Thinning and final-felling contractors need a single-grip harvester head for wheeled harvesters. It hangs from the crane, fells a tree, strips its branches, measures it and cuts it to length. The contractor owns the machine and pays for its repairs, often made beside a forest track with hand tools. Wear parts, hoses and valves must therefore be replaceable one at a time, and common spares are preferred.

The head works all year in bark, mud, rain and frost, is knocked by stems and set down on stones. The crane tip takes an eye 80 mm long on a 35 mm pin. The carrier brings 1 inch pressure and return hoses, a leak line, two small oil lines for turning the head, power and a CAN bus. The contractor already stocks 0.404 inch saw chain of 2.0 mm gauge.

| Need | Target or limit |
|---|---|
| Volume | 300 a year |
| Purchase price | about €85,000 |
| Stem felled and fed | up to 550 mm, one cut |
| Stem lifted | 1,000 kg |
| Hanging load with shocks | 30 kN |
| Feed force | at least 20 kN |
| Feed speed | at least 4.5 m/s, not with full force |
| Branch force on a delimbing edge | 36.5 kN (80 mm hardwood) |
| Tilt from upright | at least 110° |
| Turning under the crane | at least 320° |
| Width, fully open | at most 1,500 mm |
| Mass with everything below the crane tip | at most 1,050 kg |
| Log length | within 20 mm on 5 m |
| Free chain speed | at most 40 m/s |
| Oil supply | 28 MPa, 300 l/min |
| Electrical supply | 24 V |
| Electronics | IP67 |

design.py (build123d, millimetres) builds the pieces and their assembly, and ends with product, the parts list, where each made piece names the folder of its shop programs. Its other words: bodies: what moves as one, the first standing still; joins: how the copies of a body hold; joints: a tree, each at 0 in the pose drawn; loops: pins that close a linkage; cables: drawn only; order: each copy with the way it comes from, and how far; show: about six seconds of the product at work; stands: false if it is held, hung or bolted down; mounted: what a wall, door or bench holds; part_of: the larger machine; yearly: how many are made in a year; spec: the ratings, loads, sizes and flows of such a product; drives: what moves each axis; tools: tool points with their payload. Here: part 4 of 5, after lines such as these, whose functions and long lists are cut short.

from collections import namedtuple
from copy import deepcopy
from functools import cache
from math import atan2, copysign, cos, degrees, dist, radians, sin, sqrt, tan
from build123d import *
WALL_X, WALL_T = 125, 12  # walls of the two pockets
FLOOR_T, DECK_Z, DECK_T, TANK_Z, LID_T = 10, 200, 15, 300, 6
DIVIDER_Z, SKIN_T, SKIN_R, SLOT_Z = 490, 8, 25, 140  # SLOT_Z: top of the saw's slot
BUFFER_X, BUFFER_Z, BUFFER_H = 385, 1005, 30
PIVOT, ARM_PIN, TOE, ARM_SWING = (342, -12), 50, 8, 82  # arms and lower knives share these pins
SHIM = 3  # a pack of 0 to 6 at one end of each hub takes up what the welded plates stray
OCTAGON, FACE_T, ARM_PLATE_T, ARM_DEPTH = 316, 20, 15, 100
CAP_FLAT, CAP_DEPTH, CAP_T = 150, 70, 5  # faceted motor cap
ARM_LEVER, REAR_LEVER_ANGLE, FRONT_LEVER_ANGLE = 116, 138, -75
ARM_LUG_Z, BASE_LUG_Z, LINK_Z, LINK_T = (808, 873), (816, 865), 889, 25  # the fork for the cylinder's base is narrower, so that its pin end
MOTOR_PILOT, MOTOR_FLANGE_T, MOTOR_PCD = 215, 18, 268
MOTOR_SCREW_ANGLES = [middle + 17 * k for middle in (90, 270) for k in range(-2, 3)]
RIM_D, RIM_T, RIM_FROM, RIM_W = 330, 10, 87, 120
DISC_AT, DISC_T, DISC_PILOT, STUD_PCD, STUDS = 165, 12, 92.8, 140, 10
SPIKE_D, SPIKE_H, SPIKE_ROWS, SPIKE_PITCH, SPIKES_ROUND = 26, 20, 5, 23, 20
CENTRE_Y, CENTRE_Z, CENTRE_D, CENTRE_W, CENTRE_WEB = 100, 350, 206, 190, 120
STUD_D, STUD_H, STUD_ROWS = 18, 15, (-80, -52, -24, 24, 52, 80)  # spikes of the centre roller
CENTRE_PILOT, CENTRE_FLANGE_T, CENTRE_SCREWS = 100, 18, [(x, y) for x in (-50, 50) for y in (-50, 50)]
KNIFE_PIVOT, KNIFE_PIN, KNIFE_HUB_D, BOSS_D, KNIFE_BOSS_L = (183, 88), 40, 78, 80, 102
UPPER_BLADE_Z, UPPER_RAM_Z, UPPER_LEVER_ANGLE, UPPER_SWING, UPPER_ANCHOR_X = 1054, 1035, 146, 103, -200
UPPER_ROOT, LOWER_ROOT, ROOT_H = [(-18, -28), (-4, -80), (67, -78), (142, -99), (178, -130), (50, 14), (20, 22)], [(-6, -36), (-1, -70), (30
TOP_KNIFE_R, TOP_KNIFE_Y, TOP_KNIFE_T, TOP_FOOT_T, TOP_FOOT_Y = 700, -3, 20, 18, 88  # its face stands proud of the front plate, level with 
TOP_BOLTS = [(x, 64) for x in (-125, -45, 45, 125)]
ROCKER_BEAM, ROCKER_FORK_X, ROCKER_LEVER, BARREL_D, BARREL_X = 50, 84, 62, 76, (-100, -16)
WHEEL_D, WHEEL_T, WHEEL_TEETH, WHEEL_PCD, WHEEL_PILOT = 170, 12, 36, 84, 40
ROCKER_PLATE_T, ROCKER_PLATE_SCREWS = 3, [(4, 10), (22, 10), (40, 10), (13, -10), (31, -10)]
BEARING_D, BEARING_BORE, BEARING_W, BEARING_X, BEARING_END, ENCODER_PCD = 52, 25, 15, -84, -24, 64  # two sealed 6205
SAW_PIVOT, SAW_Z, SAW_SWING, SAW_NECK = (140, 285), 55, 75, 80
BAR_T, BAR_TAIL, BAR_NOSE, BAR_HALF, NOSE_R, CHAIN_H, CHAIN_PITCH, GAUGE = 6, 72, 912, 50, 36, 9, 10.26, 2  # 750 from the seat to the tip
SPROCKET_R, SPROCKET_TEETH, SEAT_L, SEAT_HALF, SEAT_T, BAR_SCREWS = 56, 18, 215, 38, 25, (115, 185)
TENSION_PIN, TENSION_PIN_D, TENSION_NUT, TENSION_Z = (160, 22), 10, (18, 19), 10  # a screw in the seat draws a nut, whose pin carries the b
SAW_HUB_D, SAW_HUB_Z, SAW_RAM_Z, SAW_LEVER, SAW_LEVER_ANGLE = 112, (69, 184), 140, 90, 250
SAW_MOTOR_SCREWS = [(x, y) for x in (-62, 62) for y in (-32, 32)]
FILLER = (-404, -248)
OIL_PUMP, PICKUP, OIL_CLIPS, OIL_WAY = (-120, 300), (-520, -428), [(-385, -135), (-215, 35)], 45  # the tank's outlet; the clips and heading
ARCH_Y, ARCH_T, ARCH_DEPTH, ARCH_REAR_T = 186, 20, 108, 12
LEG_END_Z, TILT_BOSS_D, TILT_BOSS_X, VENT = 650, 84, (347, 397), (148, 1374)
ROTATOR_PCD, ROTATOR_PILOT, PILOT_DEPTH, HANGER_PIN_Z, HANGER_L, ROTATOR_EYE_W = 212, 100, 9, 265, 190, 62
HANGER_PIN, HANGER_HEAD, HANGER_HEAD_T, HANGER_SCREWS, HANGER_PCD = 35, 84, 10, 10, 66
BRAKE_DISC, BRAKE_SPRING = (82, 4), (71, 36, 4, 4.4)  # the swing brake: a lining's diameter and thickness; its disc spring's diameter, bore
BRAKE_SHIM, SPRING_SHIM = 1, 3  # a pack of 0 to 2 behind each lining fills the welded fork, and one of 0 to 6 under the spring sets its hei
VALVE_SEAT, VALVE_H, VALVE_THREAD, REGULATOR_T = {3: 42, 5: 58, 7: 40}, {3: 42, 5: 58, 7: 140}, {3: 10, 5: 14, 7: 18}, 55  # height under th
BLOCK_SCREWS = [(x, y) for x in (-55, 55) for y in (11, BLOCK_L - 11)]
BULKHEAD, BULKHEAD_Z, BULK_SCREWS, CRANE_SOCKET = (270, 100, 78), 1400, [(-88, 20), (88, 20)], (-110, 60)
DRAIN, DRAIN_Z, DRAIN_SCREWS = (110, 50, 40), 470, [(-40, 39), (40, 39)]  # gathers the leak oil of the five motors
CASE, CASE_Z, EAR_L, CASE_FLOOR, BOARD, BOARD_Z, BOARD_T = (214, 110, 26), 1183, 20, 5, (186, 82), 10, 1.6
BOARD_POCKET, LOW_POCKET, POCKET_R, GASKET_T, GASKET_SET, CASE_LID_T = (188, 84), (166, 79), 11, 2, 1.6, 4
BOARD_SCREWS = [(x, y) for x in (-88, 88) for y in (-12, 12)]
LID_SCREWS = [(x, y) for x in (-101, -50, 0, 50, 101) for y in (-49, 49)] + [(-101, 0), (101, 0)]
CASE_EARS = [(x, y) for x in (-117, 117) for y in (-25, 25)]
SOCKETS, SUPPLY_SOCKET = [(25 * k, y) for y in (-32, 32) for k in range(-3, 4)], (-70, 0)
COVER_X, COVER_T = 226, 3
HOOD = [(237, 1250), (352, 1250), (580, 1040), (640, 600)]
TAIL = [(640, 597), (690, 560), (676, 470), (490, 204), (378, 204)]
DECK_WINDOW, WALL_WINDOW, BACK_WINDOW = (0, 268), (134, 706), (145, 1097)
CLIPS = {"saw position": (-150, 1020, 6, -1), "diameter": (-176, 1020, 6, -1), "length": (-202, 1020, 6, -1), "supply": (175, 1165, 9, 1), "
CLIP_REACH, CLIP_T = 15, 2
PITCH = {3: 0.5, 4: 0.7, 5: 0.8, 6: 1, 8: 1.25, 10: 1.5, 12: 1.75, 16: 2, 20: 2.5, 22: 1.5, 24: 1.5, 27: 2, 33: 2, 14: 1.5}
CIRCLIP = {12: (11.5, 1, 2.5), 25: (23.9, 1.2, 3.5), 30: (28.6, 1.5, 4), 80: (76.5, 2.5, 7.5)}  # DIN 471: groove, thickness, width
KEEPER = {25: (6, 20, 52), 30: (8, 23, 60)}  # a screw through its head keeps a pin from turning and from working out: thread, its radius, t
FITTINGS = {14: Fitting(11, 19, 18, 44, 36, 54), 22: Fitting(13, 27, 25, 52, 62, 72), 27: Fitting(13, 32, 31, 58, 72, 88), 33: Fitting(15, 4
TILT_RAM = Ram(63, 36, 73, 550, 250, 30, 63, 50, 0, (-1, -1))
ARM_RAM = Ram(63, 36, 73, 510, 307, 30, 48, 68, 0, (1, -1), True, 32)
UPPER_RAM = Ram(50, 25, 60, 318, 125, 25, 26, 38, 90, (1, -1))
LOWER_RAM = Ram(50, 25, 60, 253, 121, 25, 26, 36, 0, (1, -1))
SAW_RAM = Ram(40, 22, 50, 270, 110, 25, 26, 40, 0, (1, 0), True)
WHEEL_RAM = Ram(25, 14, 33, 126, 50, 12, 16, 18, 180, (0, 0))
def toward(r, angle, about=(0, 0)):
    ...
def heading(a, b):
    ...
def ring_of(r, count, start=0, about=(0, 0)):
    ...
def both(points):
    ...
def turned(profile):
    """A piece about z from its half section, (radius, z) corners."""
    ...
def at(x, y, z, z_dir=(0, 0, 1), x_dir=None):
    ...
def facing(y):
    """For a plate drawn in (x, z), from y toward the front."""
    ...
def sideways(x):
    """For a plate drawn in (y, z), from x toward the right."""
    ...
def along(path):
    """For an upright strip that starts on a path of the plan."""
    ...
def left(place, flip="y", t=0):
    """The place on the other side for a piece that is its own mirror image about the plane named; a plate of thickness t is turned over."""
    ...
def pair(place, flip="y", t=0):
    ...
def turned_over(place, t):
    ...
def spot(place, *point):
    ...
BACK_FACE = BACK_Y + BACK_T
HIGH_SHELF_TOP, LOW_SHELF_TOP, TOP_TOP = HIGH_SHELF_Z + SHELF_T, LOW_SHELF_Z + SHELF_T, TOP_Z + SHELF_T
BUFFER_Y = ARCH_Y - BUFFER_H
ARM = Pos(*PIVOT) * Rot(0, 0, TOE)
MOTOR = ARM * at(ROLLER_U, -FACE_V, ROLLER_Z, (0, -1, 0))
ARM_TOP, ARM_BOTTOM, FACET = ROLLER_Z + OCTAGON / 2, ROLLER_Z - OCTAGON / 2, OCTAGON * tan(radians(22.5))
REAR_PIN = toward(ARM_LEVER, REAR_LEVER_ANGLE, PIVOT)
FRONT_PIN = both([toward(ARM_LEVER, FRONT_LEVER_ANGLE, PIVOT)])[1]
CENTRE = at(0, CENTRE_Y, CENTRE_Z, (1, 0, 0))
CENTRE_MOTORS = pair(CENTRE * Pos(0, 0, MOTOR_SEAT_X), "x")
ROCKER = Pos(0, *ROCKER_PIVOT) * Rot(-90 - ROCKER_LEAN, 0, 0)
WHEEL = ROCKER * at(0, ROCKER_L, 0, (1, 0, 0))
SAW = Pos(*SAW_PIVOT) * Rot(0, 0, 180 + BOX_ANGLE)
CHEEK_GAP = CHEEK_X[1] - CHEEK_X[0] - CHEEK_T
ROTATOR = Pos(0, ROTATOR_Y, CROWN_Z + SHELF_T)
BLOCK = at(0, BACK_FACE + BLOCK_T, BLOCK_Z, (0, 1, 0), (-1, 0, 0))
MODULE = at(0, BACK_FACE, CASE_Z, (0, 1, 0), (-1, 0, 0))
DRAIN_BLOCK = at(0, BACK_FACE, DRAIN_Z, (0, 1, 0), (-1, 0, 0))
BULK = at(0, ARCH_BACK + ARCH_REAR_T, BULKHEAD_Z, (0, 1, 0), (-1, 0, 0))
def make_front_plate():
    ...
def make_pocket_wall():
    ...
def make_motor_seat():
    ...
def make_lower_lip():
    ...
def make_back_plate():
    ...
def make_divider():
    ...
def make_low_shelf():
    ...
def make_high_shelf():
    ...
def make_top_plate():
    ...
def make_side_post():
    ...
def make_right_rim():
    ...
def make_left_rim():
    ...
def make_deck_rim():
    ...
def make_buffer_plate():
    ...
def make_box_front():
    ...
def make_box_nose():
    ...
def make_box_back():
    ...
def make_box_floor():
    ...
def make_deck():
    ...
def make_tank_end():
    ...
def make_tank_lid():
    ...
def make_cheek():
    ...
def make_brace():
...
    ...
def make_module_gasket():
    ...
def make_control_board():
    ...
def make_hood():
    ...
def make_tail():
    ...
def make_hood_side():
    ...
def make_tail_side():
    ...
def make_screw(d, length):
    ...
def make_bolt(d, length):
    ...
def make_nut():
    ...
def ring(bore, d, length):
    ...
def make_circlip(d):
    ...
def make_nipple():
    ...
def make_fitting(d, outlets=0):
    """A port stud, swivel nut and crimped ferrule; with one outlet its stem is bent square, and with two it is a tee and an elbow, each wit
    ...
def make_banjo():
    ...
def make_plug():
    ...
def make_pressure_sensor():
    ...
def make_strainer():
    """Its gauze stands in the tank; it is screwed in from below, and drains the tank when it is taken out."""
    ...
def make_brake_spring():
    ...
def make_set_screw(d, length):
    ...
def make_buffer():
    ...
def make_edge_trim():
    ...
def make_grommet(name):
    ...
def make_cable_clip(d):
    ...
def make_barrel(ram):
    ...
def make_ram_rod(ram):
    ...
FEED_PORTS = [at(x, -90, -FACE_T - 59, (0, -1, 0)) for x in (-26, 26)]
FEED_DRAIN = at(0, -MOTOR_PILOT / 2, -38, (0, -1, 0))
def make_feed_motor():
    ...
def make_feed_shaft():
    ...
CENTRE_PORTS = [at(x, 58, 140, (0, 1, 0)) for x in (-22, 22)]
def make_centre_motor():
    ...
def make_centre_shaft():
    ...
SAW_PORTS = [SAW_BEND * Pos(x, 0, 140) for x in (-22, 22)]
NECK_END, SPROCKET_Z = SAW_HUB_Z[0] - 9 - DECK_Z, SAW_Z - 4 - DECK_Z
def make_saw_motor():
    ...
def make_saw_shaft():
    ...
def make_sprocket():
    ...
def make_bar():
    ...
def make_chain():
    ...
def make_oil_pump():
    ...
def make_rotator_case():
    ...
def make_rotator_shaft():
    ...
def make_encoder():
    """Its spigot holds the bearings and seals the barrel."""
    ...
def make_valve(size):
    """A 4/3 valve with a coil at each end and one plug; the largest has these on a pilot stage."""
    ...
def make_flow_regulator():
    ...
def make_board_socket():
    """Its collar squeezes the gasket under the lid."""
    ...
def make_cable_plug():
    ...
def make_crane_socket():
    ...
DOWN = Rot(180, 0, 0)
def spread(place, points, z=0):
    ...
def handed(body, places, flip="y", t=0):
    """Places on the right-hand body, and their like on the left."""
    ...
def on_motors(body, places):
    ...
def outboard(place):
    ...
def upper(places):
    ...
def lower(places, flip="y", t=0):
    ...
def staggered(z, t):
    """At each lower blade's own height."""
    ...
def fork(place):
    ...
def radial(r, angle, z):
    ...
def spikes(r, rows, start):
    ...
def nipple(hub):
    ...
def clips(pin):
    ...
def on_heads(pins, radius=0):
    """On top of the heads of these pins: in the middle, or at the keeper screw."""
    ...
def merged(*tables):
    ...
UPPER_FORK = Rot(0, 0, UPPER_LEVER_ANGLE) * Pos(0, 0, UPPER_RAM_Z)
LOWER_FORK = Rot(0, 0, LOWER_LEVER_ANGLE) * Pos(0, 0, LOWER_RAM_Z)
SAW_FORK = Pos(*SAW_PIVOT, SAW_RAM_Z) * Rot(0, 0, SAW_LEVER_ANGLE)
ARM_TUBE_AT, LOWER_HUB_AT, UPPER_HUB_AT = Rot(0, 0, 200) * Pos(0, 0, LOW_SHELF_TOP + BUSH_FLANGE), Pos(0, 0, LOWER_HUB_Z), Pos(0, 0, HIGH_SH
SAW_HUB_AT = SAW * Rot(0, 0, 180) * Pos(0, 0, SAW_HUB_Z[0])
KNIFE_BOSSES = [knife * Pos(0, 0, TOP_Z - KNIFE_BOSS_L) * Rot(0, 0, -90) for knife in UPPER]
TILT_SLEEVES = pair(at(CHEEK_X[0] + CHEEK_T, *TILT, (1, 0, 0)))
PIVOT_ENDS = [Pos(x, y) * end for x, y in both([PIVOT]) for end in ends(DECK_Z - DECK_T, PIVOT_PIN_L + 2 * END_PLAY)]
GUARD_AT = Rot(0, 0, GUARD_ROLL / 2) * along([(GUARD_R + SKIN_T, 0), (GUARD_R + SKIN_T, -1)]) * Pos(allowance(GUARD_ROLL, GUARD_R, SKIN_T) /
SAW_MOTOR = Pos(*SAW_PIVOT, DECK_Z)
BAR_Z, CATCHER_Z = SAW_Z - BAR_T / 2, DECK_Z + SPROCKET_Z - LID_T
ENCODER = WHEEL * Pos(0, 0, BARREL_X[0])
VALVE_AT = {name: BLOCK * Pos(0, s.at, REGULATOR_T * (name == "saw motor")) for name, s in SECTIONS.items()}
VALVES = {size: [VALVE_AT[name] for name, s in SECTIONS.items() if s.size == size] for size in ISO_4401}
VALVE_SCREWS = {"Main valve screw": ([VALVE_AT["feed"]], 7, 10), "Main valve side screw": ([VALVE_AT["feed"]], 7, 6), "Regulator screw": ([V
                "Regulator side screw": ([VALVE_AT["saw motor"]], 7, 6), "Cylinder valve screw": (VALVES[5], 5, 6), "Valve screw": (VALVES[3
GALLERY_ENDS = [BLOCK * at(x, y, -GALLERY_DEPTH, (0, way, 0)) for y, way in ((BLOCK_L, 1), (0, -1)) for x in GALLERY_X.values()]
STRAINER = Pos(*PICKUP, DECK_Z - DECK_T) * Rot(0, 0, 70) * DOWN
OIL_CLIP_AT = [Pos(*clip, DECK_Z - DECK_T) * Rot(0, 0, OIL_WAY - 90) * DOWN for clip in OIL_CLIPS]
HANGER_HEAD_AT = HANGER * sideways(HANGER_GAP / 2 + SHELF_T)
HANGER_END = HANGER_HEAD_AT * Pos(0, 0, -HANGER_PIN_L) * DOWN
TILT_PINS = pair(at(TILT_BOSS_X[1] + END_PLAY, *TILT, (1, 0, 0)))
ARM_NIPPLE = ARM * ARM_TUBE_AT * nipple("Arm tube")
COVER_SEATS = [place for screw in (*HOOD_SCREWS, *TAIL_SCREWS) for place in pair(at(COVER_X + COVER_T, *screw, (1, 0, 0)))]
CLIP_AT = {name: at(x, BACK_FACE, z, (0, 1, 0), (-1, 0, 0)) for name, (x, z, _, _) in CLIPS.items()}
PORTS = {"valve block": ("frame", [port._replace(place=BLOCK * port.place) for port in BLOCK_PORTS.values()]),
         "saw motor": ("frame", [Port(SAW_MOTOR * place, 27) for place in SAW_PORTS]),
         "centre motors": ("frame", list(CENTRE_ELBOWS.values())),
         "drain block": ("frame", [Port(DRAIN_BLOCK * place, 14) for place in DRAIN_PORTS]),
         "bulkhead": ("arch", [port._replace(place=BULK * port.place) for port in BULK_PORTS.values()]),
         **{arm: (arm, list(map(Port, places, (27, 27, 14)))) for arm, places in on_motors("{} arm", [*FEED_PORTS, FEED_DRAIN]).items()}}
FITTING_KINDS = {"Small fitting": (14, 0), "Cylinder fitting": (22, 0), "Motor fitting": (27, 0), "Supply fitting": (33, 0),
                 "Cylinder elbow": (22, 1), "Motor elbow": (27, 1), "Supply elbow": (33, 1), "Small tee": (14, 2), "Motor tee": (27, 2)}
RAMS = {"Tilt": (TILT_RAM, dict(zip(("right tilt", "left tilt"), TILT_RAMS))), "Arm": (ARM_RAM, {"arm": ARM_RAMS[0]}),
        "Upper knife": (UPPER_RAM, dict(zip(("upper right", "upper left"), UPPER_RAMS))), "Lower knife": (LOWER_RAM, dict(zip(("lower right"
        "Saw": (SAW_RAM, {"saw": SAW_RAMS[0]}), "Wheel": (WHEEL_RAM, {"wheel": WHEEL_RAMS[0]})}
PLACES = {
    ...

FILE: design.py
    "Arm floor": handed("{} arm", [ARM * Pos(0, 0, ARM_BOTTOM)], "z", ARM_PLATE_T),
    "Right arm roof": {"right arm": [ARM * Pos(0, 0, ARM_TOP - ARM_PLATE_T)]},
    "Left arm roof": {"left arm": [left(ARM * Pos(0, 0, ARM_TOP - ARM_PLATE_T), "z", ARM_PLATE_T)]},
    "Arm lug": {"right arm": [Pos(*PIVOT, z) * Rot(0, 0, REAR_LEVER_ANGLE) for z in ARM_LUG_Z],
                "left arm": [left(Pos(*PIVOT, z) * Rot(0, 0, angle), "z", ARM_PLATE_T) for z, angle in (*[(z, REAR_LEVER_ANGLE) for z in BASE_LUG_Z], (ARM_LUG_Z[1], FRONT_LEVER_ANGLE))]},
    "Arm web": handed("{} arm", [ARM * sideways(-WALL_T / 2)], "z", WALL_T),
    "Arm shell": outboard(along(SHELL_PATH)),
    "Arm cap": handed("{} arm", [MOTOR * Pos(0, 0, -FACE_T - ARM_DEPTH - CAP_DEPTH)]),
    "Guard": outboard(GUARD_AT),
    "Guard flange": handed("{} arm", [MOTOR]),
    "Link rod": {"link": [Pos(0, 0, LINK_Z)]},
    "Link bush": {"link": spread(Location(), [FRONT_PIN, REAR_PIN], LINK_Z)},
    "Feed motor": on_motors("{} arm", [Location()]),
    "Feed shaft": on_motors("{} roller", [Location()]),
    "Roller rim": on_motors("{} roller", [Pos(0, 0, RIM_FROM)]),
    "Roller disc": on_motors("{} roller", [Pos(0, 0, DISC_AT)]),
    "Spike": on_motors("{} roller", spikes(RIM_D / 2, [RIM_FROM + RIM_W / 2 + SPIKE_PITCH * (k - SPIKE_ROWS // 2) for k in range(SPIKE_ROWS)], 0)),
    "Wheel nut": on_motors("{} roller", spread(Location(), ring_of(STUD_PCD / 2, STUDS, 18), DISC_AT + DISC_T)),
    "Centre drum": {"centre roller": [CENTRE]},
    "Centre spike": {"centre roller": [CENTRE * place for place in spikes(CENTRE_D / 2, STUD_ROWS, 0)]},
    "Centre motor": {"frame": CENTRE_MOTORS},
    "Centre shaft": {"centre roller": CENTRE_MOTORS},
    "Upper knife hub": upper([UPPER_HUB_AT]),
    "Upper blade": upper([Pos(0, 0, UPPER_BLADE_Z)]),
    "Upper lug": upper(fork(UPPER_FORK)),
    "Lower knife hub": lower([LOWER_HUB_AT]),
    "Lower blade": staggered(0, 0),
    "Gusset": staggered(ROOT_H / 2, SKIN_T),
    "Lower lug": lower(fork(LOWER_FORK)),
    "Top knife": {"frame": [Pos(0, 0, TOP_TOP)]},
    "Rocker": {"rocker": [ROCKER]},
    "Rocker plate": {"rocker": [ROCKER * Pos(0, 0, -ROCKER_BEAM / 2 - ROCKER_PLATE_T)]},
    "Rocker bush": {"rocker": pair(ROCKER * sideways(ROCKER_HALF - 25))},
    "Wheel shaft": {"wheel": [WHEEL]},
    "Measuring wheel": {"wheel": [WHEEL * Pos(0, 0, -WHEEL_T / 2)]},
    "Bearing inner ring": {"wheel": [WHEEL * Pos(0, 0, x) for x in (BEARING_X, BEARING_END - BEARING_W)]},
    "Bearing outer ring": {"rocker": [WHEEL * Pos(0, 0, x) for x in (BEARING_X, BEARING_END - BEARING_W)]},
    "Inner spacer": {"wheel": [WHEEL * Pos(0, 0, BEARING_X + BEARING_W)]},
    "Outer spacer": {"rocker": [WHEEL * Pos(0, 0, BEARING_X + BEARING_W)]},
    "Magnet": {"wheel": [WHEEL * Pos(0, 0, WHEEL_SHAFT[0][1] + MAGNET_POCKET[1] - 3)]},
    "Encoder": {"rocker": [ENCODER]},
    "Saw hub": {"saw": [SAW_HUB_AT]},
    "Saw bush": {"saw": [SAW_HUB_AT * Pos(0, 0, z) for z in (1, HUBS["Saw hub"].length - 41)]},
    "Bar seat": {"saw": [SAW * Pos(0, 0, BAR_Z + BAR_T)]},
    "Seat rib": {"saw": [SAW * facing(WALL_T / 2)]},
    "Saw lug": {"saw": fork(SAW_FORK)},
    "Bar clamp": {"saw": [SAW * Pos(0, 0, BAR_Z - DECK_T)]},
    "Tension nut": {"saw": [SAW * Pos(*TENSION_PIN, BAR_Z + BAR_T)]},
    "Tension screw": {"saw": [SAW * at(SEAT_L, TENSION_PIN[1], BAR_Z + BAR_T + TENSION_Z, (1, 0, 0))]},
    "Guide bar": {"saw": [SAW * Pos(0, 0, BAR_Z)]},
    "Saw chain": {"saw": [SAW * Pos(0, 0, DECK_Z + SPROCKET_Z)]},
    "Saw motor": {"frame": [SAW_MOTOR]},
    "Saw shaft": {"sprocket": [SAW_MOTOR]},
    "Sprocket": {"sprocket": [SAW_MOTOR * Pos(0, 0, SPROCKET_Z)]},
    "Chain catcher": {"sprocket": [Pos(*SAW_PIVOT, CATCHER_Z)]},
    "Oil pump": {"frame": [Pos(*OIL_PUMP, DECK_Z)]},
    **{f"{kind} {part}": {f"{name} {part}": [places[k]] for name, places in rams.items()} for kind, (_, rams) in RAMS.items() for k, part in enumerate(("barrel", "rod"))},
    "Valve block": {"frame": [BLOCK]},
    "Drain block": {"frame": [DRAIN_BLOCK]},
    "Drain screw": {"frame": spread(DRAIN_BLOCK, DRAIN_SCREWS, DRAIN[2])},
    "Main valve": {"frame": VALVES[7]},
    "Cylinder valve": {"frame": VALVES[5]},
    "Valve": {"frame": VALVES[3]},
    "Flow regulator": {"frame": [VALVE_AT["saw motor"] * Pos(0, 0, -REGULATOR_T)]},
    "Pressure sensor": {"frame": [BLOCK * SENSOR_PORT]},
    "Screw plug": {"frame": GALLERY_ENDS},
    "Filler plug": {"frame": [Pos(*FILLER, TANK_Z + LID_T)]},
    "Tank strainer": {"frame": [STRAINER]},
    "Banjo": {"saw": [SAW * Pos(*SEAT_OIL, BAR_Z + BAR_T + SEAT_T) * Rot(0, 0, -155)]},  # its hose leads toward the pivot
    **{name: merged(*[{body: [p.place]} for body, ports in PORTS.values() for p in ports if p[1:] == kind]) for name, kind in FITTING_KINDS.items()},
    "Module case": {"frame": [MODULE]},
    "Control board": {"frame": [MODULE * Pos(0, 0, BOARD_Z)]},
    "Module gasket": {"frame": [MODULE * Pos(0, 0, CASE[2])]},
    "Module lid": {"frame": [MODULE * Pos(0, 0, LID_Z)]},
    "Board socket": {"frame": spread(MODULE, SOCKETS, BOARD_Z + BOARD_T)},
    "Cable plug": {"frame": spread(MODULE, SOCKETS, LID_Z + CASE_LID_T)},
    "Supply socket": {"frame": spread(MODULE, [SUPPLY_SOCKET], BOARD_Z + BOARD_T)},
    "Supply plug": {"frame": spread(MODULE, [SUPPLY_SOCKET], LID_Z + CASE_LID_T)},
    "Hood": {"frame": [sideways(0) * along(HOOD)]},
    "Tail": {"frame": [sideways(0) * along(TAIL)]},
    "Hood side": {"frame": turned_over(sideways(COVER_X), COVER_T)},
    "Tail side": {"frame": turned_over(sideways(COVER_X), COVER_T)},
    "Edge trim": {"frame": [sideways(0) * along([HOOD[-1], toward(1, heading(*HOOD[-2:]), HOOD[-1])])]},
    "Deck grommet": {"frame": [Pos(*DECK_WINDOW, DECK_Z)]},
    "Wall grommet": {"frame": pair(at(WALL_X + WALL_T, *WALL_WINDOW, (1, 0, 0)))},
    "Back grommet": {"frame": [at(x, BACK_FACE, z, (0, 1, 0)) for x, z in both([BACK_WINDOW])]},
    **{f"Cable clip {d}": {"frame": [place for name, place in CLIP_AT.items() if CLIPS[name][2] == d]} for d in (6, 9)},
    "Hose clip": {"frame": OIL_CLIP_AT},
    "Clip screw": {"frame": [place * Pos(CLIP_REACH, 0, CLIP_T) for place in (*CLIP_AT.values(), *OIL_CLIP_AT)]},
    "Buffer": {"frame": pair(at(BUFFER_X, BUFFER_Y, BUFFER_Z, (0, 1, 0)))},
    "Grease nipple": merged(handed("{} arm", [ARM_NIPPLE]), lower([LOWER_HUB_AT * nipple("Lower knife hub")]), upper([UPPER_HUB_AT * nipple("Upper knife hub")]), {"saw": [SAW_HUB_AT * nipple("Saw hub")]},
                            on_heads(GREASED), {"frame": [pin * Pos(0, 0, TILT_HEAD_T) for pin in TILT_PINS], "hanger": [HANGER_HEAD_AT * Pos(0, 0, HANGER_HEAD_T)]}),
    "Circlip 12": clips("Wheel cylinder pin"),
    "Circlip 25": merged(clips("Cylinder pin"), clips("Rocker pin"), {"wheel": [WHEEL * Pos(0, 0, BEARING_X - 1.25)]}),
    "Circlip 30": merged(*map(clips, ("Arm pin", "Long arm pin", "Link pin", "Tilt cylinder pin"))),
    "Circlip 80": {"frame": [Pos(*SAW_PIVOT, SAW_HUB_Z[0] - 0.25 - CIRCLIP[SAW_NECK][1])]},
    "Cap bolt": {body: [end * Pos(0, 0, PIN_CAP[-1][1]) for end in group] for body, group in (("frame", PIVOT_ENDS), ("hanger", [HANGER_END]))},
    "Top knife bolt": {"frame": spread(Location(), TOP_BOLTS, TOP_TOP + TOP_FOOT_T)},
    "Cover bolt": {"frame": [place * Pos(0, 0, 2) for place in COVER_SEATS]},
    "Vent bolt": {"arch": [facing(ARCH_Y - COVER_T) * Pos(*VENT)]},
    "Vent plate": {"arch": [facing(ARCH_Y) * Pos(*VENT)]},
    "Washer": {"frame": COVER_SEATS},
    "Bar screw": {"saw": [place * DOWN for place in spread(SAW, [(x, 0) for x in BAR_SCREWS], BAR_Z - DECK_T)]},
    "Cross screw": {"frame": [*[boss * radial(CROSS_SEAT, 0, CROSS_Z) for boss in KNIFE_BOSSES], *[sleeve * radial(CROSS_SEAT, 0, CHEEK_GAP / 2) for sleeve in TILT_SLEEVES]]},
    "Guard screw": handed("{} arm", [place * DOWN for place in spread(MOTOR, GUARD_SCREWS, -FACE_T)]),
    "Motor screw": on_motors("{} arm", spread(Location(), [toward(MOTOR_PCD / 2, angle) for angle in MOTOR_SCREW_ANGLES], MOTOR_FLANGE_T)),
    "Rotator screw": {"arch": spread(ROTATOR, ring_of(ROTATOR_PCD / 2, 6), 22)},
    "Centre motor screw": {"frame": [place for motor in CENTRE_MOTORS for place in spread(motor, CENTRE_SCREWS, CENTRE_FLANGE_T)]},
    "Saw motor screw": {"frame": spread(SAW_MOTOR, SAW_MOTOR_SCREWS, 16)},
    "Sprocket screw": {"sprocket": [Pos(*SAW_PIVOT, CATCHER_Z) * DOWN]},
    "Pump screw": {"frame": spread(Pos(*OIL_PUMP, DECK_Z), [(-40, 0), (40, 0)], 8)},
    "Block screw": {"frame": spread(BLOCK, BLOCK_SCREWS)},
    "Bulkhead screw": {"arch": spread(BULK, BULK_SCREWS, BULKHEAD[2])},
    **{name: {"frame": [place for valve in valves for place in spread(valve, valve_screws(size, d), VALVE_SEAT[size])]} for name, (valves, size, d) in VALVE_SCREWS.items()},
    "Wheel screw": {"wheel": spread(WHEEL, ring_of(WHEEL_PCD / 2, 6), WHEEL_T / 2)},
    "Rocker plate screw": {"rocker": [place * DOWN for place in spread(ROCKER, ROCKER_PLATE_SCREWS, -ROCKER_BEAM / 2 - ROCKER_PLATE_T)]},
    "Encoder screw": {"rocker": [place * DOWN for place in spread(ENCODER, ENCODER_SCREWS, -6)]},
    "Case screw": {"frame": spread(MODULE, CASE_EARS, CASE_FLOOR)},
    "Lid screw": {"frame": spread(MODULE, LID_SCREWS, LID_Z + CASE_LID_T)},
    "Board screw": {"frame": spread(MODULE, BOARD_SCREWS, BOARD_Z + BOARD_T)},
}


def places(piece):
    return [place for body in PLACES[piece].values() for place in body]


def copies(piece, shape):
    return [place * shape for place in places(piece)]


if __name__ == "__main__":
    assembly = Compound(children=[
        *copies("Front plate", make_front_plate()),  # Front plate
        *copies("Right rim", make_right_rim()),  # Right rim
        *copies("Left rim", make_left_rim()),  # Left rim
        *copies("Deck rim", make_deck_rim()),  # Deck rim
        *copies("Box front", make_box_front()),  # Box front
        *copies("Box nose", make_box_nose()),  # Box nose
        *copies("Box floor", make_box_floor()),  # Box floor
        *copies("Tank lid", make_tank_lid()),  # Tank lid
        *copies("Tank end", make_tank_end()),  # Tank end
        *copies("High shelf", make_high_shelf()),  # High shelf
        *copies("Low shelf", make_low_shelf()),  # Low shelf
        *copies("Divider", make_divider()),  # Divider
        *copies("Pocket wall", make_pocket_wall()),  # Pocket wall
        *copies("Motor seat", make_motor_seat()),  # Motor seat
        *copies("Lower lip", make_lower_lip()),  # Lower lip
        *copies("Top plate", make_top_plate()),  # Top plate
        *copies("Side post", make_side_post()),  # Side post
        *copies("Buffer plate", make_buffer_plate()),  # Buffer plate
        *copies("Box back", make_box_back()),  # Box back
        *copies("Deck", make_deck()),  # Deck
        *copies("Cheek", make_cheek()),  # Cheek
        *copies("Brace", make_brace()),  # Brace
        *copies("Anchor lug", make_anchor_lug()),  # Anchor lug
        *copies("Anchor post", make_anchor_post()),  # Anchor post
        *copies("Anchor rib", make_anchor_rib()),  # Anchor rib
        *copies("Wheel lug", make_wheel_lug()),  # Wheel lug
        *copies("Cover tab", make_cover_tab()),  # Cover tab
        *copies("Cover post", make_cover_post()),  # Cover post
        *copies("Deck boss", make_deck_boss()),  # Deck boss
        *copies("Rocker boss", make_rocker_boss()),  # Rocker boss
        *copies("Knife boss", make_knife_boss()),  # Knife boss
        *copies("Tilt sleeve", make_tilt_sleeve()),  # Tilt sleeve
        *copies("Arch front", make_arch_front()),  # Arch front
        *copies("Arch rear", make_arch_rear()),  # Arch rear
        *copies("Inner wall", make_inner_wall()),  # Inner wall
        *copies("Outer wall", make_outer_wall()),  # Outer wall
        *copies("Crown", make_crown()),  # Crown
        *copies("Vent plate", make_vent_plate()),  # Vent plate
        *copies("Inner arch lug", make_inner_arch_lug()),  # Inner arch lug
        *copies("Outer arch lug", make_outer_arch_lug()),  # Outer arch lug
        *copies("Tilt boss", make_hub("Tilt boss")),  # Tilt boss
        *copies("Hanger cheek", make_hanger_cheek()),  # Hanger cheek
        *copies("Hanger eye", make_hub("Hanger eye")),  # Hanger eye
        *copies("Saw hub", make_hub("Saw hub")),  # Saw hub
        *copies("Arm tube", make_hub("Arm tube")),  # Arm tube
        *copies("Nipple guard", make_nipple_guard()),  # Nipple guard
        *copies("Right face plate", make_right_face_plate()),  # Right face plate
        *copies("Left face plate", make_left_face_plate()),  # Left face plate
        *copies("Arm floor", make_arm_floor()),  # Arm floor
        *copies("Right arm roof", make_right_arm_roof()),  # Right arm roof
        *copies("Left arm roof", make_left_arm_roof()),  # Left arm roof
        *copies("Arm web", make_arm_web()),  # Arm web
        *copies("Arm shell", make_arm_shell()),  # Arm shell
        *copies("Arm cap", make_arm_cap()),  # Arm cap
        *copies("Arm lug", make_arm_lug()),  # Arm lug
        *copies("Link rod", make_link_rod()),  # Link rod
        *copies("Back plate", make_back_plate()),  # Back plate
        *copies("Guard", make_guard()),  # Guard
        *copies("Roller rim", make_roller_rim()),  # Roller rim
        *copies("Roller disc", make_roller_disc()),  # Roller disc
        *copies("Centre drum", make_centre_drum()),  # Centre drum
        *copies("Inner spacer", make_spacer("Inner spacer")),  # Inner spacer
        *copies("Outer spacer", make_spacer("Outer spacer")),  # Outer spacer
        *copies("Spike", make_spike()),  # Spike
        *copies("Centre spike", make_centre_spike()),  # Centre spike
        *copies("Upper knife hub", make_hub("Upper knife hub")),  # Upper knife hub
        *copies("Lower knife hub", make_hub("Lower knife hub")),  # Lower knife hub
        *copies("Upper lug", make_upper_lug()),  # Upper lug
        *copies("Gusset", make_gusset()),  # Gusset
        *copies("Guard flange", make_guard_flange()),  # Guard flange
        *copies("Lower lug", make_lower_lug()),  # Lower lug
        *copies("Upper blade", make_upper_blade()),  # Upper blade
        *copies("Lower blade", make_lower_blade()),  # Lower blade
        *copies("Top knife", make_top_knife()),  # Top knife
        *copies("Rocker", make_rocker()),  # Rocker
        *copies("Wheel shaft", make_wheel_shaft()),  # Wheel shaft
        *copies("Measuring wheel", make_measuring_wheel()),  # Measuring wheel
        *copies("Bar seat", make_bar_seat()),  # Bar seat
        *copies("Seat rib", make_seat_rib()),  # Seat rib
        *copies("Saw lug", make_saw_lug()),  # Saw lug
        *copies("Bar clamp", make_bar_clamp()),  # Bar clamp
        *copies("Tension nut", make_tension_nut()),  # Tension nut
        *copies("Chain catcher", make_chain_catcher()),  # Chain catcher
        *copies("Rocker plate", make_rocker_plate()),  # Rocker plate
        *copies("Pivot pin", make_pivot_pin()),  # Pivot pin
        *copies("Knife pin", make_knife_pin()),  # Knife pin
        *copies("Tilt pin", make_tilt_pin()),  # Tilt pin
        *copies("Pin cap", make_pin_cap()),  # Pin cap
        *copies("Cylinder pin", make_pin("Cylinder pin")),  # Cylinder pin
        *copies("Arm pin", make_pin("Arm pin")),  # Arm pin
        *copies("Long arm pin", make_pin("Long arm pin")),  # Long arm pin
        *copies("Link pin", make_pin("Link pin")),  # Link pin
        *copies("Tilt cylinder pin", make_pin("Tilt cylinder pin")),  # Tilt cylinder pin
        *copies("Rocker pin", make_pin("Rocker pin")),  # Rocker pin
        *copies("Wheel cylinder pin", make_pin("Wheel cylinder pin")),  # Wheel cylinder pin
        *copies("Hanger pin", make_hanger_pin()),  # Hanger pin
        *copies("Pivot bush", make_bush("Pivot bush")),  # Pivot bush
        *copies("Knife bush", make_bush("Knife bush")),  # Knife bush
        *copies("Valve block", make_valve_block()),  # Valve block
        *copies("Bulkhead", make_bulkhead()),  # Bulkhead
        *copies("Drain block", make_drain_block()),  # Drain block
        *copies("Module case", make_module_case()),  # Module case
        *copies("Module lid", make_module_lid()),  # Module lid
        *copies("Module gasket", make_module_gasket()),  # Module gasket
        *copies("Control board", make_control_board()),  # Control board
        *copies("Hood", make_hood()),  # Hood
        *copies("Tail", make_tail()),  # Tail
        *copies("Hood side", make_hood_side()),  # Hood side
        *copies("Tail side", make_tail_side()),  # Tail side
        *copies("Rotator case", make_rotator_case()),  # Rotator case
        *copies("Rotator shaft", make_rotator_shaft()),  # Rotator shaft
        *copies("Feed motor", make_feed_motor()),  # Feed motor
        *copies("Feed shaft", make_feed_shaft()),  # Feed shaft
        *copies("Centre motor", make_centre_motor()),  # Centre motor
        *copies("Centre shaft", make_centre_shaft()),  # Centre shaft
        *copies("Saw motor", make_saw_motor()),  # Saw motor
        *copies("Saw shaft", make_saw_shaft()),  # Saw shaft
        *copies("Sprocket", make_sprocket()),  # Sprocket
        *copies("Guide bar", make_bar()),  # Guide bar
        *copies("Saw chain", make_chain()),  # Saw chain
        *copies("Oil pump", make_oil_pump()),  # Oil pump
        *copies("Tilt barrel", make_barrel(TILT_RAM)),  # Tilt barrel
        *copies("Tilt rod", make_ram_rod(TILT_RAM)),  # Tilt rod
        *copies("Arm barrel", make_barrel(ARM_RAM)),  # Arm barrel
        *copies("Arm rod", make_ram_rod(ARM_RAM)),  # Arm rod
        *copies("Upper knife barrel", make_barrel(UPPER_RAM)),  # Upper knife barrel
        *copies("Upper knife rod", make_ram_rod(UPPER_RAM)),  # Upper knife rod
        *copies("Lower knife barrel", make_barrel(LOWER_RAM)),  # Lower knife barrel
        *copies("Lower knife rod", make_ram_rod(LOWER_RAM)),  # Lower knife rod
        *copies("Saw barrel", make_barrel(SAW_RAM)),  # Saw barrel
        *copies("Saw rod", make_ram_rod(SAW_RAM)),  # Saw rod
        *copies("Wheel barrel", make_barrel(WHEEL_RAM)),  # Wheel barrel
        *copies("Wheel rod", make_ram_rod(WHEEL_RAM)),  # Wheel rod
        *copies("Main valve", make_valve(7)),  # Main valve
        *copies("Cylinder valve", make_valve(5)),  # Cylinder valve
        *copies("Valve", make_valve(3)),  # Valve
        *copies("Flow regulator", make_flow_regulator()),  # Flow regulator
        *copies("Pressure sensor", make_pressure_sensor()),  # Pressure sensor
        *copies("Screw plug", make_plug()),  # Screw plug
        *copies("Filler plug", make_plug()),  # Filler plug
        *copies("Tank strainer", make_strainer()),  # Tank strainer
        *copies("Banjo", make_banjo()),  # Banjo
        *copies("Small fitting", make_fitting(14)),  # Small fitting
        *copies("Cylinder fitting", make_fitting(22)),  # Cylinder fitting
        *copies("Motor fitting", make_fitting(27)),  # Motor fitting
        *copies("Supply fitting", make_fitting(33)),  # Supply fitting
        *copies("Cylinder elbow", make_fitting(22, 1)),  # Cylinder elbow
        *copies("Motor elbow", make_fitting(27, 1)),  # Motor elbow
        *copies("Supply elbow", make_fitting(33, 1)),  # Supply elbow
        *copies("Small tee", make_fitting(14, 2)),  # Small tee
        *copies("Motor tee", make_fitting(27, 2)),  # Motor tee
        *copies("Encoder", make_encoder()),  # Encoder
        *copies("Crane socket", make_crane_socket()),  # Crane socket
        *copies("Board socket", make_board_socket()),  # Board socket
        *copies("Cable plug", make_cable_plug()),  # Cable plug
        *copies("Supply socket", make_board_socket()),  # Supply socket
        *copies("Supply plug", make_cable_plug()),  # Supply plug
        *copies("Buffer", make_buffer()),  # Buffer
        *copies("Edge trim", make_edge_trim()),  # Edge trim
        *copies("Deck grommet", make_grommet("Deck grommet")),  # Deck grommet
        *copies("Wall grommet", make_grommet("Wall grommet")),  # Wall grommet
        *copies("Back grommet", make_grommet("Back grommet")),  # Back grommet
        *copies("Cable clip 6", make_cable_clip(6)),  # Cable clip 6

        *copies("Cable clip 9", make_cable_clip(9)),  # Cable clip 9
        *copies("Hose clip", make_cable_clip(10)),  # Hose clip
        *copies("Clip screw", make_screw(6, 12)),  # Clip screw
        *copies("Grease nipple", make_nipple()),  # Grease nipple
        *copies("Link bush", ring(30, 34, LINK_T)),  # Link bush
        *copies("Rocker bush", ring(25, 28, 25)),  # Rocker bush
        *copies("Saw bush", ring(80, 85, 40)),  # Saw bush
        *copies("Pivot shim", ring(ARM_PIN + 0.2, BUSHES["Pivot bush"][1], SHIM)),  # Pivot shim
        *copies("Knife shim", ring(KNIFE_PIN + 0.2, BUSHES["Knife bush"][1], SHIM)),  # Knife shim
        *copies("Brake lining", ring(HANGER_PIN + 0.2, *BRAKE_DISC)),  # Brake lining
        *copies("Brake shim", ring(HANGER_PIN + 0.2, BRAKE_DISC[0], BRAKE_SHIM)),  # Brake shim
        *copies("Spring shim", ring(HANGER_PIN + 0.2, BRAKE_DISC[0], SPRING_SHIM)),  # Spring shim
        *copies("Brake spring", make_brake_spring()),  # Brake spring
        *copies("Magnet", turned([(0, 0), (5, 0), (5, 3), (0, 3)])),  # Magnet
        *copies("Bearing inner ring", ring(BEARING_BORE, 33.6, BEARING_W)),  # Bearing inner ring
        *copies("Bearing outer ring", ring(34.2, BEARING_D, BEARING_W)),  # Bearing outer ring
        *copies("Circlip 12", make_circlip(12)),  # Circlip 12
        *copies("Circlip 25", make_circlip(25)),  # Circlip 25
        *copies("Circlip 30", make_circlip(30)),  # Circlip 30
        *copies("Circlip 80", make_circlip(80)),  # Circlip 80
        *copies("Wheel nut", make_nut()),  # Wheel nut
        *copies("Washer", ring(10.5, 20, 2)),  # Washer
        *copies("Cap bolt", make_bolt(20, 40)),  # Cap bolt
        *copies("Top knife bolt", make_bolt(16, 35)),  # Top knife bolt
        *copies("Cover bolt", make_bolt(10, 16)),  # Cover bolt
        *copies("Vent bolt", make_bolt(10, 20)),  # Vent bolt
        *copies("Bar screw", make_screw(12, 45)),  # Bar screw
        *copies("Tension screw", make_screw(8, 70)),  # Tension screw
        *copies("Pivot set screw", make_set_screw(12, 25)),  # Pivot set screw
        *copies("Keeper screw M6", make_screw(6, 16)),  # Keeper screw M6
        *copies("Keeper screw M8", make_screw(8, 20)),  # Keeper screw M8
        *copies("Hanger screw", make_screw(6, 25)),  # Hanger screw
        *copies("Cross screw", make_screw(12, 30)),  # Cross screw
        *copies("Guard screw", make_screw(12, 35)),  # Guard screw
        *copies("Motor screw", make_screw(16, 35)),  # Motor screw
        *copies("Rotator screw", make_screw(16, 40)),  # Rotator screw
        *copies("Centre motor screw", make_screw(12, 30)),  # Centre motor screw
        *copies("Saw motor screw", make_screw(10, 30)),  # Saw motor screw
        *copies("Sprocket screw", make_screw(10, 25)),  # Sprocket screw
        *copies("Pump screw", make_screw(8, 20)),  # Pump screw
        *copies("Block screw", make_screw(10, 110)),  # Block screw
        *copies("Drain screw", make_screw(8, 50)),  # Drain screw
        *copies("Bulkhead screw", make_screw(12, 90)),  # Bulkhead screw
        *copies("Main valve screw", make_screw(10, 55)),  # Main valve screw
        *copies("Main valve side screw", make_screw(6, 55)),  # Main valve side screw
        *copies("Regulator screw", make_screw(10, 110)),  # Regulator screw
        *copies("Regulator side screw", make_screw(6, 110)),  # Regulator side screw
        *copies("Cylinder valve screw", make_screw(6, 70)),  # Cylinder valve screw
        *copies("Valve screw", make_screw(5, 50)),  # Valve screw
        *copies("Wheel screw", make_screw(6, 20)),  # Wheel screw
        *copies("Encoder screw", make_screw(5, 16)),  # Encoder screw
        *copies("Rocker plate screw", make_screw(5, 10)),  # Rocker plate screw
        *copies("Case screw", make_screw(6, 16)),  # Case screw
        *copies("Lid screw", make_screw(4, 16)),  # Lid screw
        *copies("Board screw", make_screw(3, 6)),  # Board screw
    ])


# ---------------------------------------------------------------- pieces
STEEL, WEAR, ALLOY, BORON = "structural steel S355", "wear steel 450 HB", "alloy steel 42CrMo4", "bolt steel 23MnB4"
CAST, BRONZE = "cast steel", "phosphor bronze"
WORN, GREY, BLACK, GREEN, YELLOW = "#a39e88 paint", "#45473f paint", "#222422 paint", "#4d6464 paint", "#e5b012 paint"
BARE, BRIGHT, DARK, ZINC, CHROME = "#7d7660 paint", "steel", "blackened steel", "zinc steel", "chrome"
ROTATOR_UNIT = "rotator with hydraulic vane motor, 2.5 kNm, 100 kN, flange 6 x M16, bushed eye"
FEED_UNIT = "radial piston wheel motor, 500 cm3, 28 MPa, 10 studs on 140"
CENTRE_UNIT = "orbital motor, 315 cm3, 28 MPa, shaft splined 8 x 42 x 48 on taper roller bearings"
SAW_UNIT = "bent-axis saw motor, 30 cm3, 28 MPa, with swing neck"


def made(material, finish, *names):
    return {name: {"folder": name.lower().replace(" ", "_"), "material": material, "finish": finish} for name in names}


def male(d, length, place=Location(), pitch=None):
    return {"male": True, "d": d, "pitch": pitch or PITCH[d], "from": spot(place, 0, 0, 0), "to": spot(place, 0, 0, -length)}


def female(*thread, **fine):
    return {**male(*thread, **fine), "male": False}


def unit(name, kg, finish, *threads):
    return {"bought": name, "material": "steel", "finish": finish, "grams": round(1000 * kg, 1), **({"threads": list(threads)} if threads else {})}


def cylinder(ram, kg, finish):
    eyes = "greased spherical bearings" if ram.pin in KEEPER else "bushed eyes"
    return unit(f"hydraulic cylinder {ram.bore}/{ram.rod} x {ram.stroke}, cushioned at both ends, {eyes} for {ram.pin} mm pins, 28 MPa" + ", with position sensor" * ram.sensor, kg, finish)


def fitting(name, d, kg):
    return unit(f"{name}, port stud M{d}x{PITCH[d]:g} with soft seal ISO 9974-2, 28 MPa", kg, ZINC, male(d, FITTINGS[d].thread))


def circlip(d):
    groove, t, width = CIRCLIP[d]
    return {**unit(f"shaft circlip DIN 471 {d} x {t}", 2e-5 * groove * t * width, "blackened steel"), "material": "spring steel", "flexible": True}


SOCKET_THREAD = male(12, 14, Pos(0, 0, LID_Z - BOARD_Z - BOARD_T + 14), pitch=1)
PIECES = {
    **made(WEAR, WORN, "Front plate"),
    **made(STEEL, WORN, "Right rim", "Left rim", "Deck rim", "Box front", "Box nose", "Box floor", "Tank lid", "Tank end", "High shelf", "Low shelf",
           "Guard"),
    **made(STEEL, BLACK, "Divider", "Pocket wall", "Top plate", "Buffer plate", "Box back", "Deck", "Cheek", "Brace", "Anchor lug",
           "Anchor post", "Anchor rib", "Wheel lug", "Cover tab", "Cover post", "Deck boss", "Rocker boss", "Knife boss", "Tilt sleeve", "Hanger cheek",
           "Hanger eye", "Saw hub", "Lower lug", "Bar seat", "Seat rib", "Saw lug", "Motor seat", "Lower lip"),
    **made(STEEL, GREEN, "Arch front", "Arch rear", "Inner wall", "Outer wall", "Crown", "Inner arch lug", "Outer arch lug", "Tilt boss"),
    **made(STEEL, GREY, "Arm tube", "Right face plate", "Left face plate", "Arm floor", "Left arm roof", "Arm web", "Arm shell",
           "Arm cap", "Nipple guard"),
    **made(WEAR, GREY, "Arm lug", "Right arm roof", "Link rod"),
    **made(WEAR, BLACK, "Back plate", "Side post"),
    **made(WEAR, YELLOW, "Gusset"),
    **made(STEEL, BARE, "Roller rim", "Roller disc"),
    **made(STEEL, BRIGHT, "Centre drum", "Inner spacer", "Outer spacer"),
    **made(BORON, BRIGHT, "Spike", "Centre spike"),
    **made(STEEL, YELLOW, "Upper knife hub", "Lower knife hub", "Upper lug", "Guard flange", "Hood", "Tail", "Hood side", "Tail side"),
    **made(ALLOY, BARE, "Upper blade", "Lower blade"),
    **made(ALLOY, WORN, "Top knife"),
    **made(CAST, ZINC, "Rocker"),
    **made(ALLOY, BRIGHT, "Wheel shaft", "Pivot pin", "Knife pin"),
    **made(WEAR, BRIGHT, "Measuring wheel"),
    **made(STEEL, ZINC, "Bar clamp", "Chain catcher", "Rocker plate", "Pin cap", "Valve block", "Bulkhead", "Drain block", "Vent plate"),
    **made(ALLOY, DARK, "Tilt pin", "Cylinder pin", "Arm pin", "Long arm pin", "Link pin", "Tilt cylinder pin", "Rocker pin", "Wheel cylinder pin",
           "Hanger pin", "Tension nut"),
    **made(BRONZE, "bronze", "Pivot bush", "Knife bush"),
    **made("aluminium 6061-T6", "aluminium", "Module case"),
    **made("aluminium 5052-H32", "aluminium", "Module lid"),
    **made("rubber NBR", "black rubber", "Module gasket"),
    **made("FR4", "green", "Control board"),
    "Rotator case": unit(ROTATOR_UNIT, 21, BLACK),
    "Rotator shaft": unit(ROTATOR_UNIT, 13, BLACK),
    "Feed motor": unit(FEED_UNIT, 38, BLACK, *[female(27, 16, place) for place in FEED_PORTS], female(14, 14, FEED_DRAIN)),
    "Feed shaft": unit(FEED_UNIT, 9, BARE, *[male(12, 18, Pos(x, y, DISC_AT + DISC_T + 18)) for x, y in ring_of(STUD_PCD / 2, STUDS, 18)]),
    "Centre motor": unit(CENTRE_UNIT, 18, BLACK, *[female(27, 16, place) for place in CENTRE_PORTS]),
    "Centre shaft": unit(CENTRE_UNIT, 1.6, BRIGHT),
    "Saw motor": unit(SAW_UNIT, 15, BLACK, *[female(27, 16, place) for place in SAW_PORTS]),
    "Saw shaft": unit(SAW_UNIT, 0.8, BRIGHT, female(10, 24, Pos(0, 0, SPROCKET_Z) * DOWN)),
    "Sprocket": unit("harvester rim sprocket, 18 teeth, .404 pitch", 0.5, BARE),
    "Guide bar": unit("harvester guide bar 750 mm, 2.0 gauge, slotted tail with oil channel and tension hole", 3.7, BLACK),
    "Saw chain": unit("harvester saw chain, .404 pitch, 2.0 gauge", 0.6, BRIGHT),
    "Oil pump": unit("chain oil dosing pump 24 V 20 W", 1, BLACK),
    "Tilt barrel": cylinder(TILT_RAM, 9, BLACK),
    "Tilt rod": cylinder(TILT_RAM, 6, CHROME),
    "Arm barrel": cylinder(ARM_RAM, 6, BLACK),
    "Arm rod": cylinder(ARM_RAM, 4.6, CHROME),
    "Upper knife barrel": cylinder(UPPER_RAM, 3.3, BLACK),
    "Upper knife rod": cylinder(UPPER_RAM, 1.5, CHROME),
    "Lower knife barrel": cylinder(LOWER_RAM, 2.4, BLACK),
    "Lower knife rod": cylinder(LOWER_RAM, 1.3, CHROME),
    "Saw barrel": cylinder(SAW_RAM, 1.9, BLACK),
    "Saw rod": cylinder(SAW_RAM, 1, CHROME),
    "Wheel barrel": cylinder(WHEEL_RAM, 0.5, BLACK),
    "Wheel rod": cylinder(WHEEL_RAM, 0.2, CHROME),
    "Main valve": unit("proportional 4/3 motor valve ISO 4401-07, piloted and drained inside, with shock and anti-cavitation valves, 300 l/min, 28 MPa, coils 24 V 20 W", 9, BLACK),
    "Cylinder valve": unit("4/3 valve ISO 4401-05 with settable pressure, relieving load-holding checks and float, 120 l/min, 28 MPa, coils 24 V 20 W", 4, BLACK),
    "Valve": unit("4/3 valve ISO 4401-03 with settable pressure, relieving load-holding checks and float, 60 l/min, 28 MPa, coils 24 V 20 W", 1.8, BLACK),
    "Flow regulator": unit("pressure-compensated flow regulator in P, sandwich plate ISO 4401-07, set and sealed at 180 l/min, 28 MPa", 4.3, BLACK),  # holds the free chain to 36.9 m/s, as drift above 40 risks chain shot
    "Pressure sensor": unit("pressure sensor 40 MPa, 0.5 to 4.5 V, M14x1.5 with soft seal ISO 9974-2", 0.08, ZINC, male(14, 11)),
    "Screw plug": unit("screw plug M24x1.5 with soft seal ISO 9974-4, 40 MPa", 0.06, ZINC, male(24, 14)),
    "Tank strainer": unit("screw-in suction strainer M24x1.5 with soft seal and swivel hose elbow DN6", 0.14, ZINC, male(24, DECK_T)),
    "Filler plug": unit("filler plug M24x1.5 with air inlet valve", 0.06, ZINC, male(24, 14)),
    "Banjo": unit("banjo hose fitting DN4 with hollow screw M8", 0.03, ZINC, male(8, 10)),
    "Small fitting": fitting("hose fitting DN6", 14, 0.07),
    "Cylinder fitting": fitting("hose fitting DN12", 22, 0.17),
    "Motor fitting": fitting("hose fitting DN16", 27, 0.27),
    "Supply fitting": fitting("hose fitting DN25", 33, 0.55),
    "Cylinder elbow": fitting("90 degree swivel hose fitting DN12", 22, 0.25),
    "Motor elbow": fitting("90 degree swivel hose fitting DN16", 27, 0.42),
    "Supply elbow": fitting("90 degree swivel hose fitting DN25", 33, 0.85),
    "Small tee": fitting("swivel tee and elbow with two hose fittings DN6", 14, 0.22),
    "Motor tee": fitting("swivel tee and elbow with two hose fittings DN16", 27, 1.1),
    "Encoder": unit("magnetic length encoder 24 V, 1024 pulses, IP69K", 0.3, ZINC),
    "Crane socket": unit("crane cable socket, 7 pins, 24 V 16 A, IP67", 0.08, "black plastic", male(14, 11)),
    "Board socket": unit("M12 A-coded board socket, 5 pins, 4 A", 0.012, "nickel", SOCKET_THREAD),
    "Cable plug": unit("M12 A-coded cable plug, 5 pins, 4 A, IP67", 0.02, "black plastic", female(12, 10.2, DOWN, pitch=1)),
    "Supply socket": unit("M12 L-coded board socket, 4 pins, 16 A", 0.012, "nickel", SOCKET_THREAD),
    "Supply plug": unit("M12 L-coded cable plug, 4 pins, 16 A, IP67", 0.02, "black plastic", female(12, 10.2, DOWN, pitch=1)),
    "Buffer": {**unit("rubber buffer 40 x 30 with stud M8", 0.07, "black rubber", male(8, 10)), "material": "rubber NR"},
    "Edge trim": {**unit("self-adhesive U edge trim for 3 mm sheet", 0.035, "black rubber"), "material": "rubber NBR"},
    "Deck grommet": {**unit("self-adhesive L edge guard, 258 long", 0.013, "black rubber"), "material": "rubber NBR"},
    "Wall grommet": {**unit("self-adhesive L edge guard, 354 long", 0.016, "black rubber"), "material": "rubber NBR"},
    "Back grommet": {**unit("self-adhesive L edge guard, 234 long", 0.011, "black rubber"), "material": "rubber NBR"},
    "Cable clip 6": unit("rubber-lined pipe clip DIN 3016, 6 x 12", 0.006, ZINC),
    "Cable clip 9": unit("rubber-lined pipe clip DIN 3016, 9 x 12", 0.007, ZINC),
    "Hose clip": unit("rubber-lined pipe clip DIN 3016, 10 x 12", 0.007, ZINC),
    "Clip screw": {"bought": "ISO4762 M6x12"},
    "Grease nipple": unit("cone-head lubricating nipple M8x1", 0.0044, ZINC, male(8, 5.5, pitch=1)),
    "Link bush": unit("hardened steel bush 30 x 34 x 25 with grease groove", 0.04, DARK),
    "Rocker bush": unit("wrapped composite bush 25 x 28 x 25", 0.023, "bronze"),
    "Saw bush": unit("wrapped composite bush 80 x 85 x 40", 0.2, "bronze"),  # wrapped bushes are drawn as fitted; they come 0.05 over size
    "Pivot shim": unit("pack of hardened shim rings 50 x 84, 0.2 to 1 thick, picked for 1 mm of end play", 0.084, BRIGHT),
    "Knife shim": unit("pack of hardened shim rings 40 x 74, 0.2 to 1 thick, picked for 1 mm of end play", 0.072, BRIGHT),
    "Brake lining": unit("sintered friction washer 35 x 82 x 4, for greased use", 0.12, "bronze"),
    "Brake shim": unit("pack of hardened shim rings 35 x 82, 0.1 to 1 thick, picked to fill the fork within 0.1", 0.034, BRIGHT),
    "Spring shim": unit("pack of hardened shim rings 35 x 82, 0.1 to 1 thick, picked for a fitted height of 4.4", 0.101, BRIGHT),
    "Brake spring": {**unit("disc spring DIN 2093 A 71, 71 x 36 x 4, 5.6 high when free, 20 kN as fitted", 0.092, DARK), "material": "spring steel"},
    "Magnet": {"bought": "MAGNET 10x3"},
    "Bearing inner ring": {"bought": "BEARING 6205"},
    "Bearing outer ring": {"bought": "BEARING 6205"},
    "Circlip 12": circlip(12),
    "Circlip 25": circlip(25),
    "Circlip 30": circlip(30),
    "Circlip 80": circlip(80),
    "Wheel nut": {"bought": "ISO7040 M12"},
    "Washer": {"bought": "ISO7089 M10"},
    "Cap bolt": {"bought": "ISO4017 M20x40"},
    "Top knife bolt": {"bought": "ISO4017 M16x35"},
    "Cover bolt": {"bought": "ISO4017 M10x16"},
    "Vent bolt": {"bought": "ISO4017 M10x20"},
    "Bar screw": {"bought": "ISO4762 M12x45"},
    "Tension screw": unit("socket head screw M8x70 with locking patch DIN 267-28", 0.033, DARK, male(8, 70)),
    "Pivot set screw": {"bought": "ISO4026 M12x25"},
    "Keeper screw M6": {"bought": "ISO4762 M6x16"},
    "Keeper screw M8": {"bought": "ISO4762 M8x20"},
    "Hanger screw": {"bought": "ISO4762 M6x25"},
    "Cross screw": {"bought": "ISO4762 M12x30"},
    "Guard screw": {"bought": "ISO4762 M12x35"},
    "Motor screw": {"bought": "ISO4762 M16x35"},
    "Rotator screw": {"bought": "ISO4762 M16x40"},
    "Centre motor screw": {"bought": "ISO4762 M12x30"},
    "Saw motor screw": {"bought": "ISO4762 M10x30"},
    "Sprocket screw": unit("socket head screw M10x25, left-hand thread", 0.026, DARK, male(10, 25)),
    "Pump screw": {"bought": "ISO4762 M8x20"},
    "Block screw": {"bought": "ISO4762 M10x110"},
    "Drain screw": {"bought": "ISO4762 M8x50"},
    "Bulkhead screw": {"bought": "ISO4762 M12x90"},
    "Main valve screw": {"bought": "ISO4762 M10x55"},
    "Main valve side screw": {"bought": "ISO4762 M6x55"},
    "Regulator screw": {"bought": "ISO4762 M10x110"},
    "Regulator side screw": {"bought": "ISO4762 M6x110"},
    "Cylinder valve screw": {"bought": "ISO4762 M6x70"},
    "Valve screw": {"bought": "ISO4762 M5x50"},
    "Wheel screw": {"bought": "ISO4762 M6x20"},
    "Encoder screw": {"bought": "ISO4762 M5x16"},
    "Rocker plate screw": {"bought": "ISO4762 M5x10"},
    "Case screw": {"bought": "ISO4762 M6x16"},
    "Lid screw": {"bought": "ISO4762 M4x16"},
    "Board screw": {"bought": "ISO4762 M3x6"},
}


def named(piece, body=None):
    """The names of a piece's copies with their places, on one body or on all."""
    bodies = [owner for owner, group in PLACES[piece].items() for _ in group]
    return {f"{piece}-{k}": place for k, (owner, place) in enumerate(zip(bodies, places(piece)), 1) if body in (None, owner)}


BODIES = {body: [copy for piece in PLACES for copy in named(piece, body)] for body in dict.fromkeys(body for piece in PLACES.values() for body in piece)}


# ---------------------------------------------------------------- joins
def joined(kind, first, second, pairs=None):
    """Joins within each body: all to one, one to one in order, or the pairs of copy numbers given."""
    if pairs:
        return [[f"{first}-{a}", f"{second}-{b}", kind] for a, b in pairs]
    found = []
    for body in PLACES[first]:
        these, those = list(named(first, body)), list(named(second, body))
        count = max(len(these), len(those)) if those else 0
        found += [[these[k * len(these) // count], those[k * len(those) // count], kind] for k in range(count)]
    return found


SEAMS = {  # MAG fillet welds with a throat of 0.7 times the thinner plate; the spikes are stud welded; no bead is drawn
    "Deck": ["Box back", "Box nose", "Box front", "Deck rim", "Tank end", "Deck boss", "Pocket wall", "Back plate", "Front plate", "Anchor post", "Anchor rib", "Cover post", "Lower lip"],
    "Anchor post": ["Anchor rib"],
    "Box floor": ["Box back", "Box nose"],
    "Box nose": ["Box front", "Box back", "Tank lid", "Tank end"],
    "Tank lid": ["Box front", "Tank end"],
    "Tank end": ["Box front"],
    "Pocket wall": ["Rocker boss", "Front plate", "Back plate", "Divider", "Low shelf", "High shelf", "Brace", "Motor seat"],
    "Low shelf": ["Brace"],
    "Front plate": ["Low shelf", "High shelf", "Top plate", "Box front", "Lower lip"],
    "Back plate": ["High shelf", "Top plate", "Side post", "Wheel lug", "Cover tab"],
    "High shelf": ["Right rim", "Left rim", "Buffer plate", "Side post"],
    "Top plate": ["Side post"],
    "Arch front": ["Inner wall", "Outer wall", "Crown", "Inner arch lug"],
    "Inner wall": ["Inner arch lug"],
    "Arch rear": ["Inner wall", "Outer wall", "Crown", "Inner arch lug", "Outer arch lug"],
    "Tilt boss": ["Inner wall", "Outer wall"],
    "Hanger eye": ["Hanger cheek"],
    "Arm tube": ["Arm floor", "Right arm roof", "Left arm roof", "Arm lug", "Arm web", "Nipple guard"],
    "Right face plate": ["Arm floor", "Right arm roof", "Arm web", "Arm shell"],
    "Left face plate": ["Arm floor", "Left arm roof", "Arm web", "Arm shell"],
    "Arm cap": ["Arm shell", "Arm floor", "Right arm roof", "Left arm roof"],
    "Guard": ["Guard flange"],
    "Roller rim": ["Roller disc"],
    "Spike": ["Roller rim"],
    "Centre spike": ["Centre drum"],
    "Upper knife hub": ["Upper blade", "Upper lug"],
    "Lower knife hub": ["Lower blade", "Lower lug", "Gusset"],
    "Gusset": ["Lower blade"],
    "Saw hub": ["Bar seat", "Seat rib", "Saw lug"],
    "Bar seat": ["Seat rib"],
    "Hood": ["Hood side"],
    "Tail": ["Tail side"],
}
CLIPPED = {**{pin: min(named(f"Circlip {PINS[kind][0]}", body).items(), key=lambda clip: (clip[1].position - (place * Pos(0, 0, -PINS[kind][1])).position).length)[0]
              for kind in PINS for body in PLACES[kind] for pin, place in named(kind, body).items()},
           "Wheel shaft-1": next(iter(named("Circlip 25", "wheel"))), "Saw motor-1": "Circlip 80-1"}
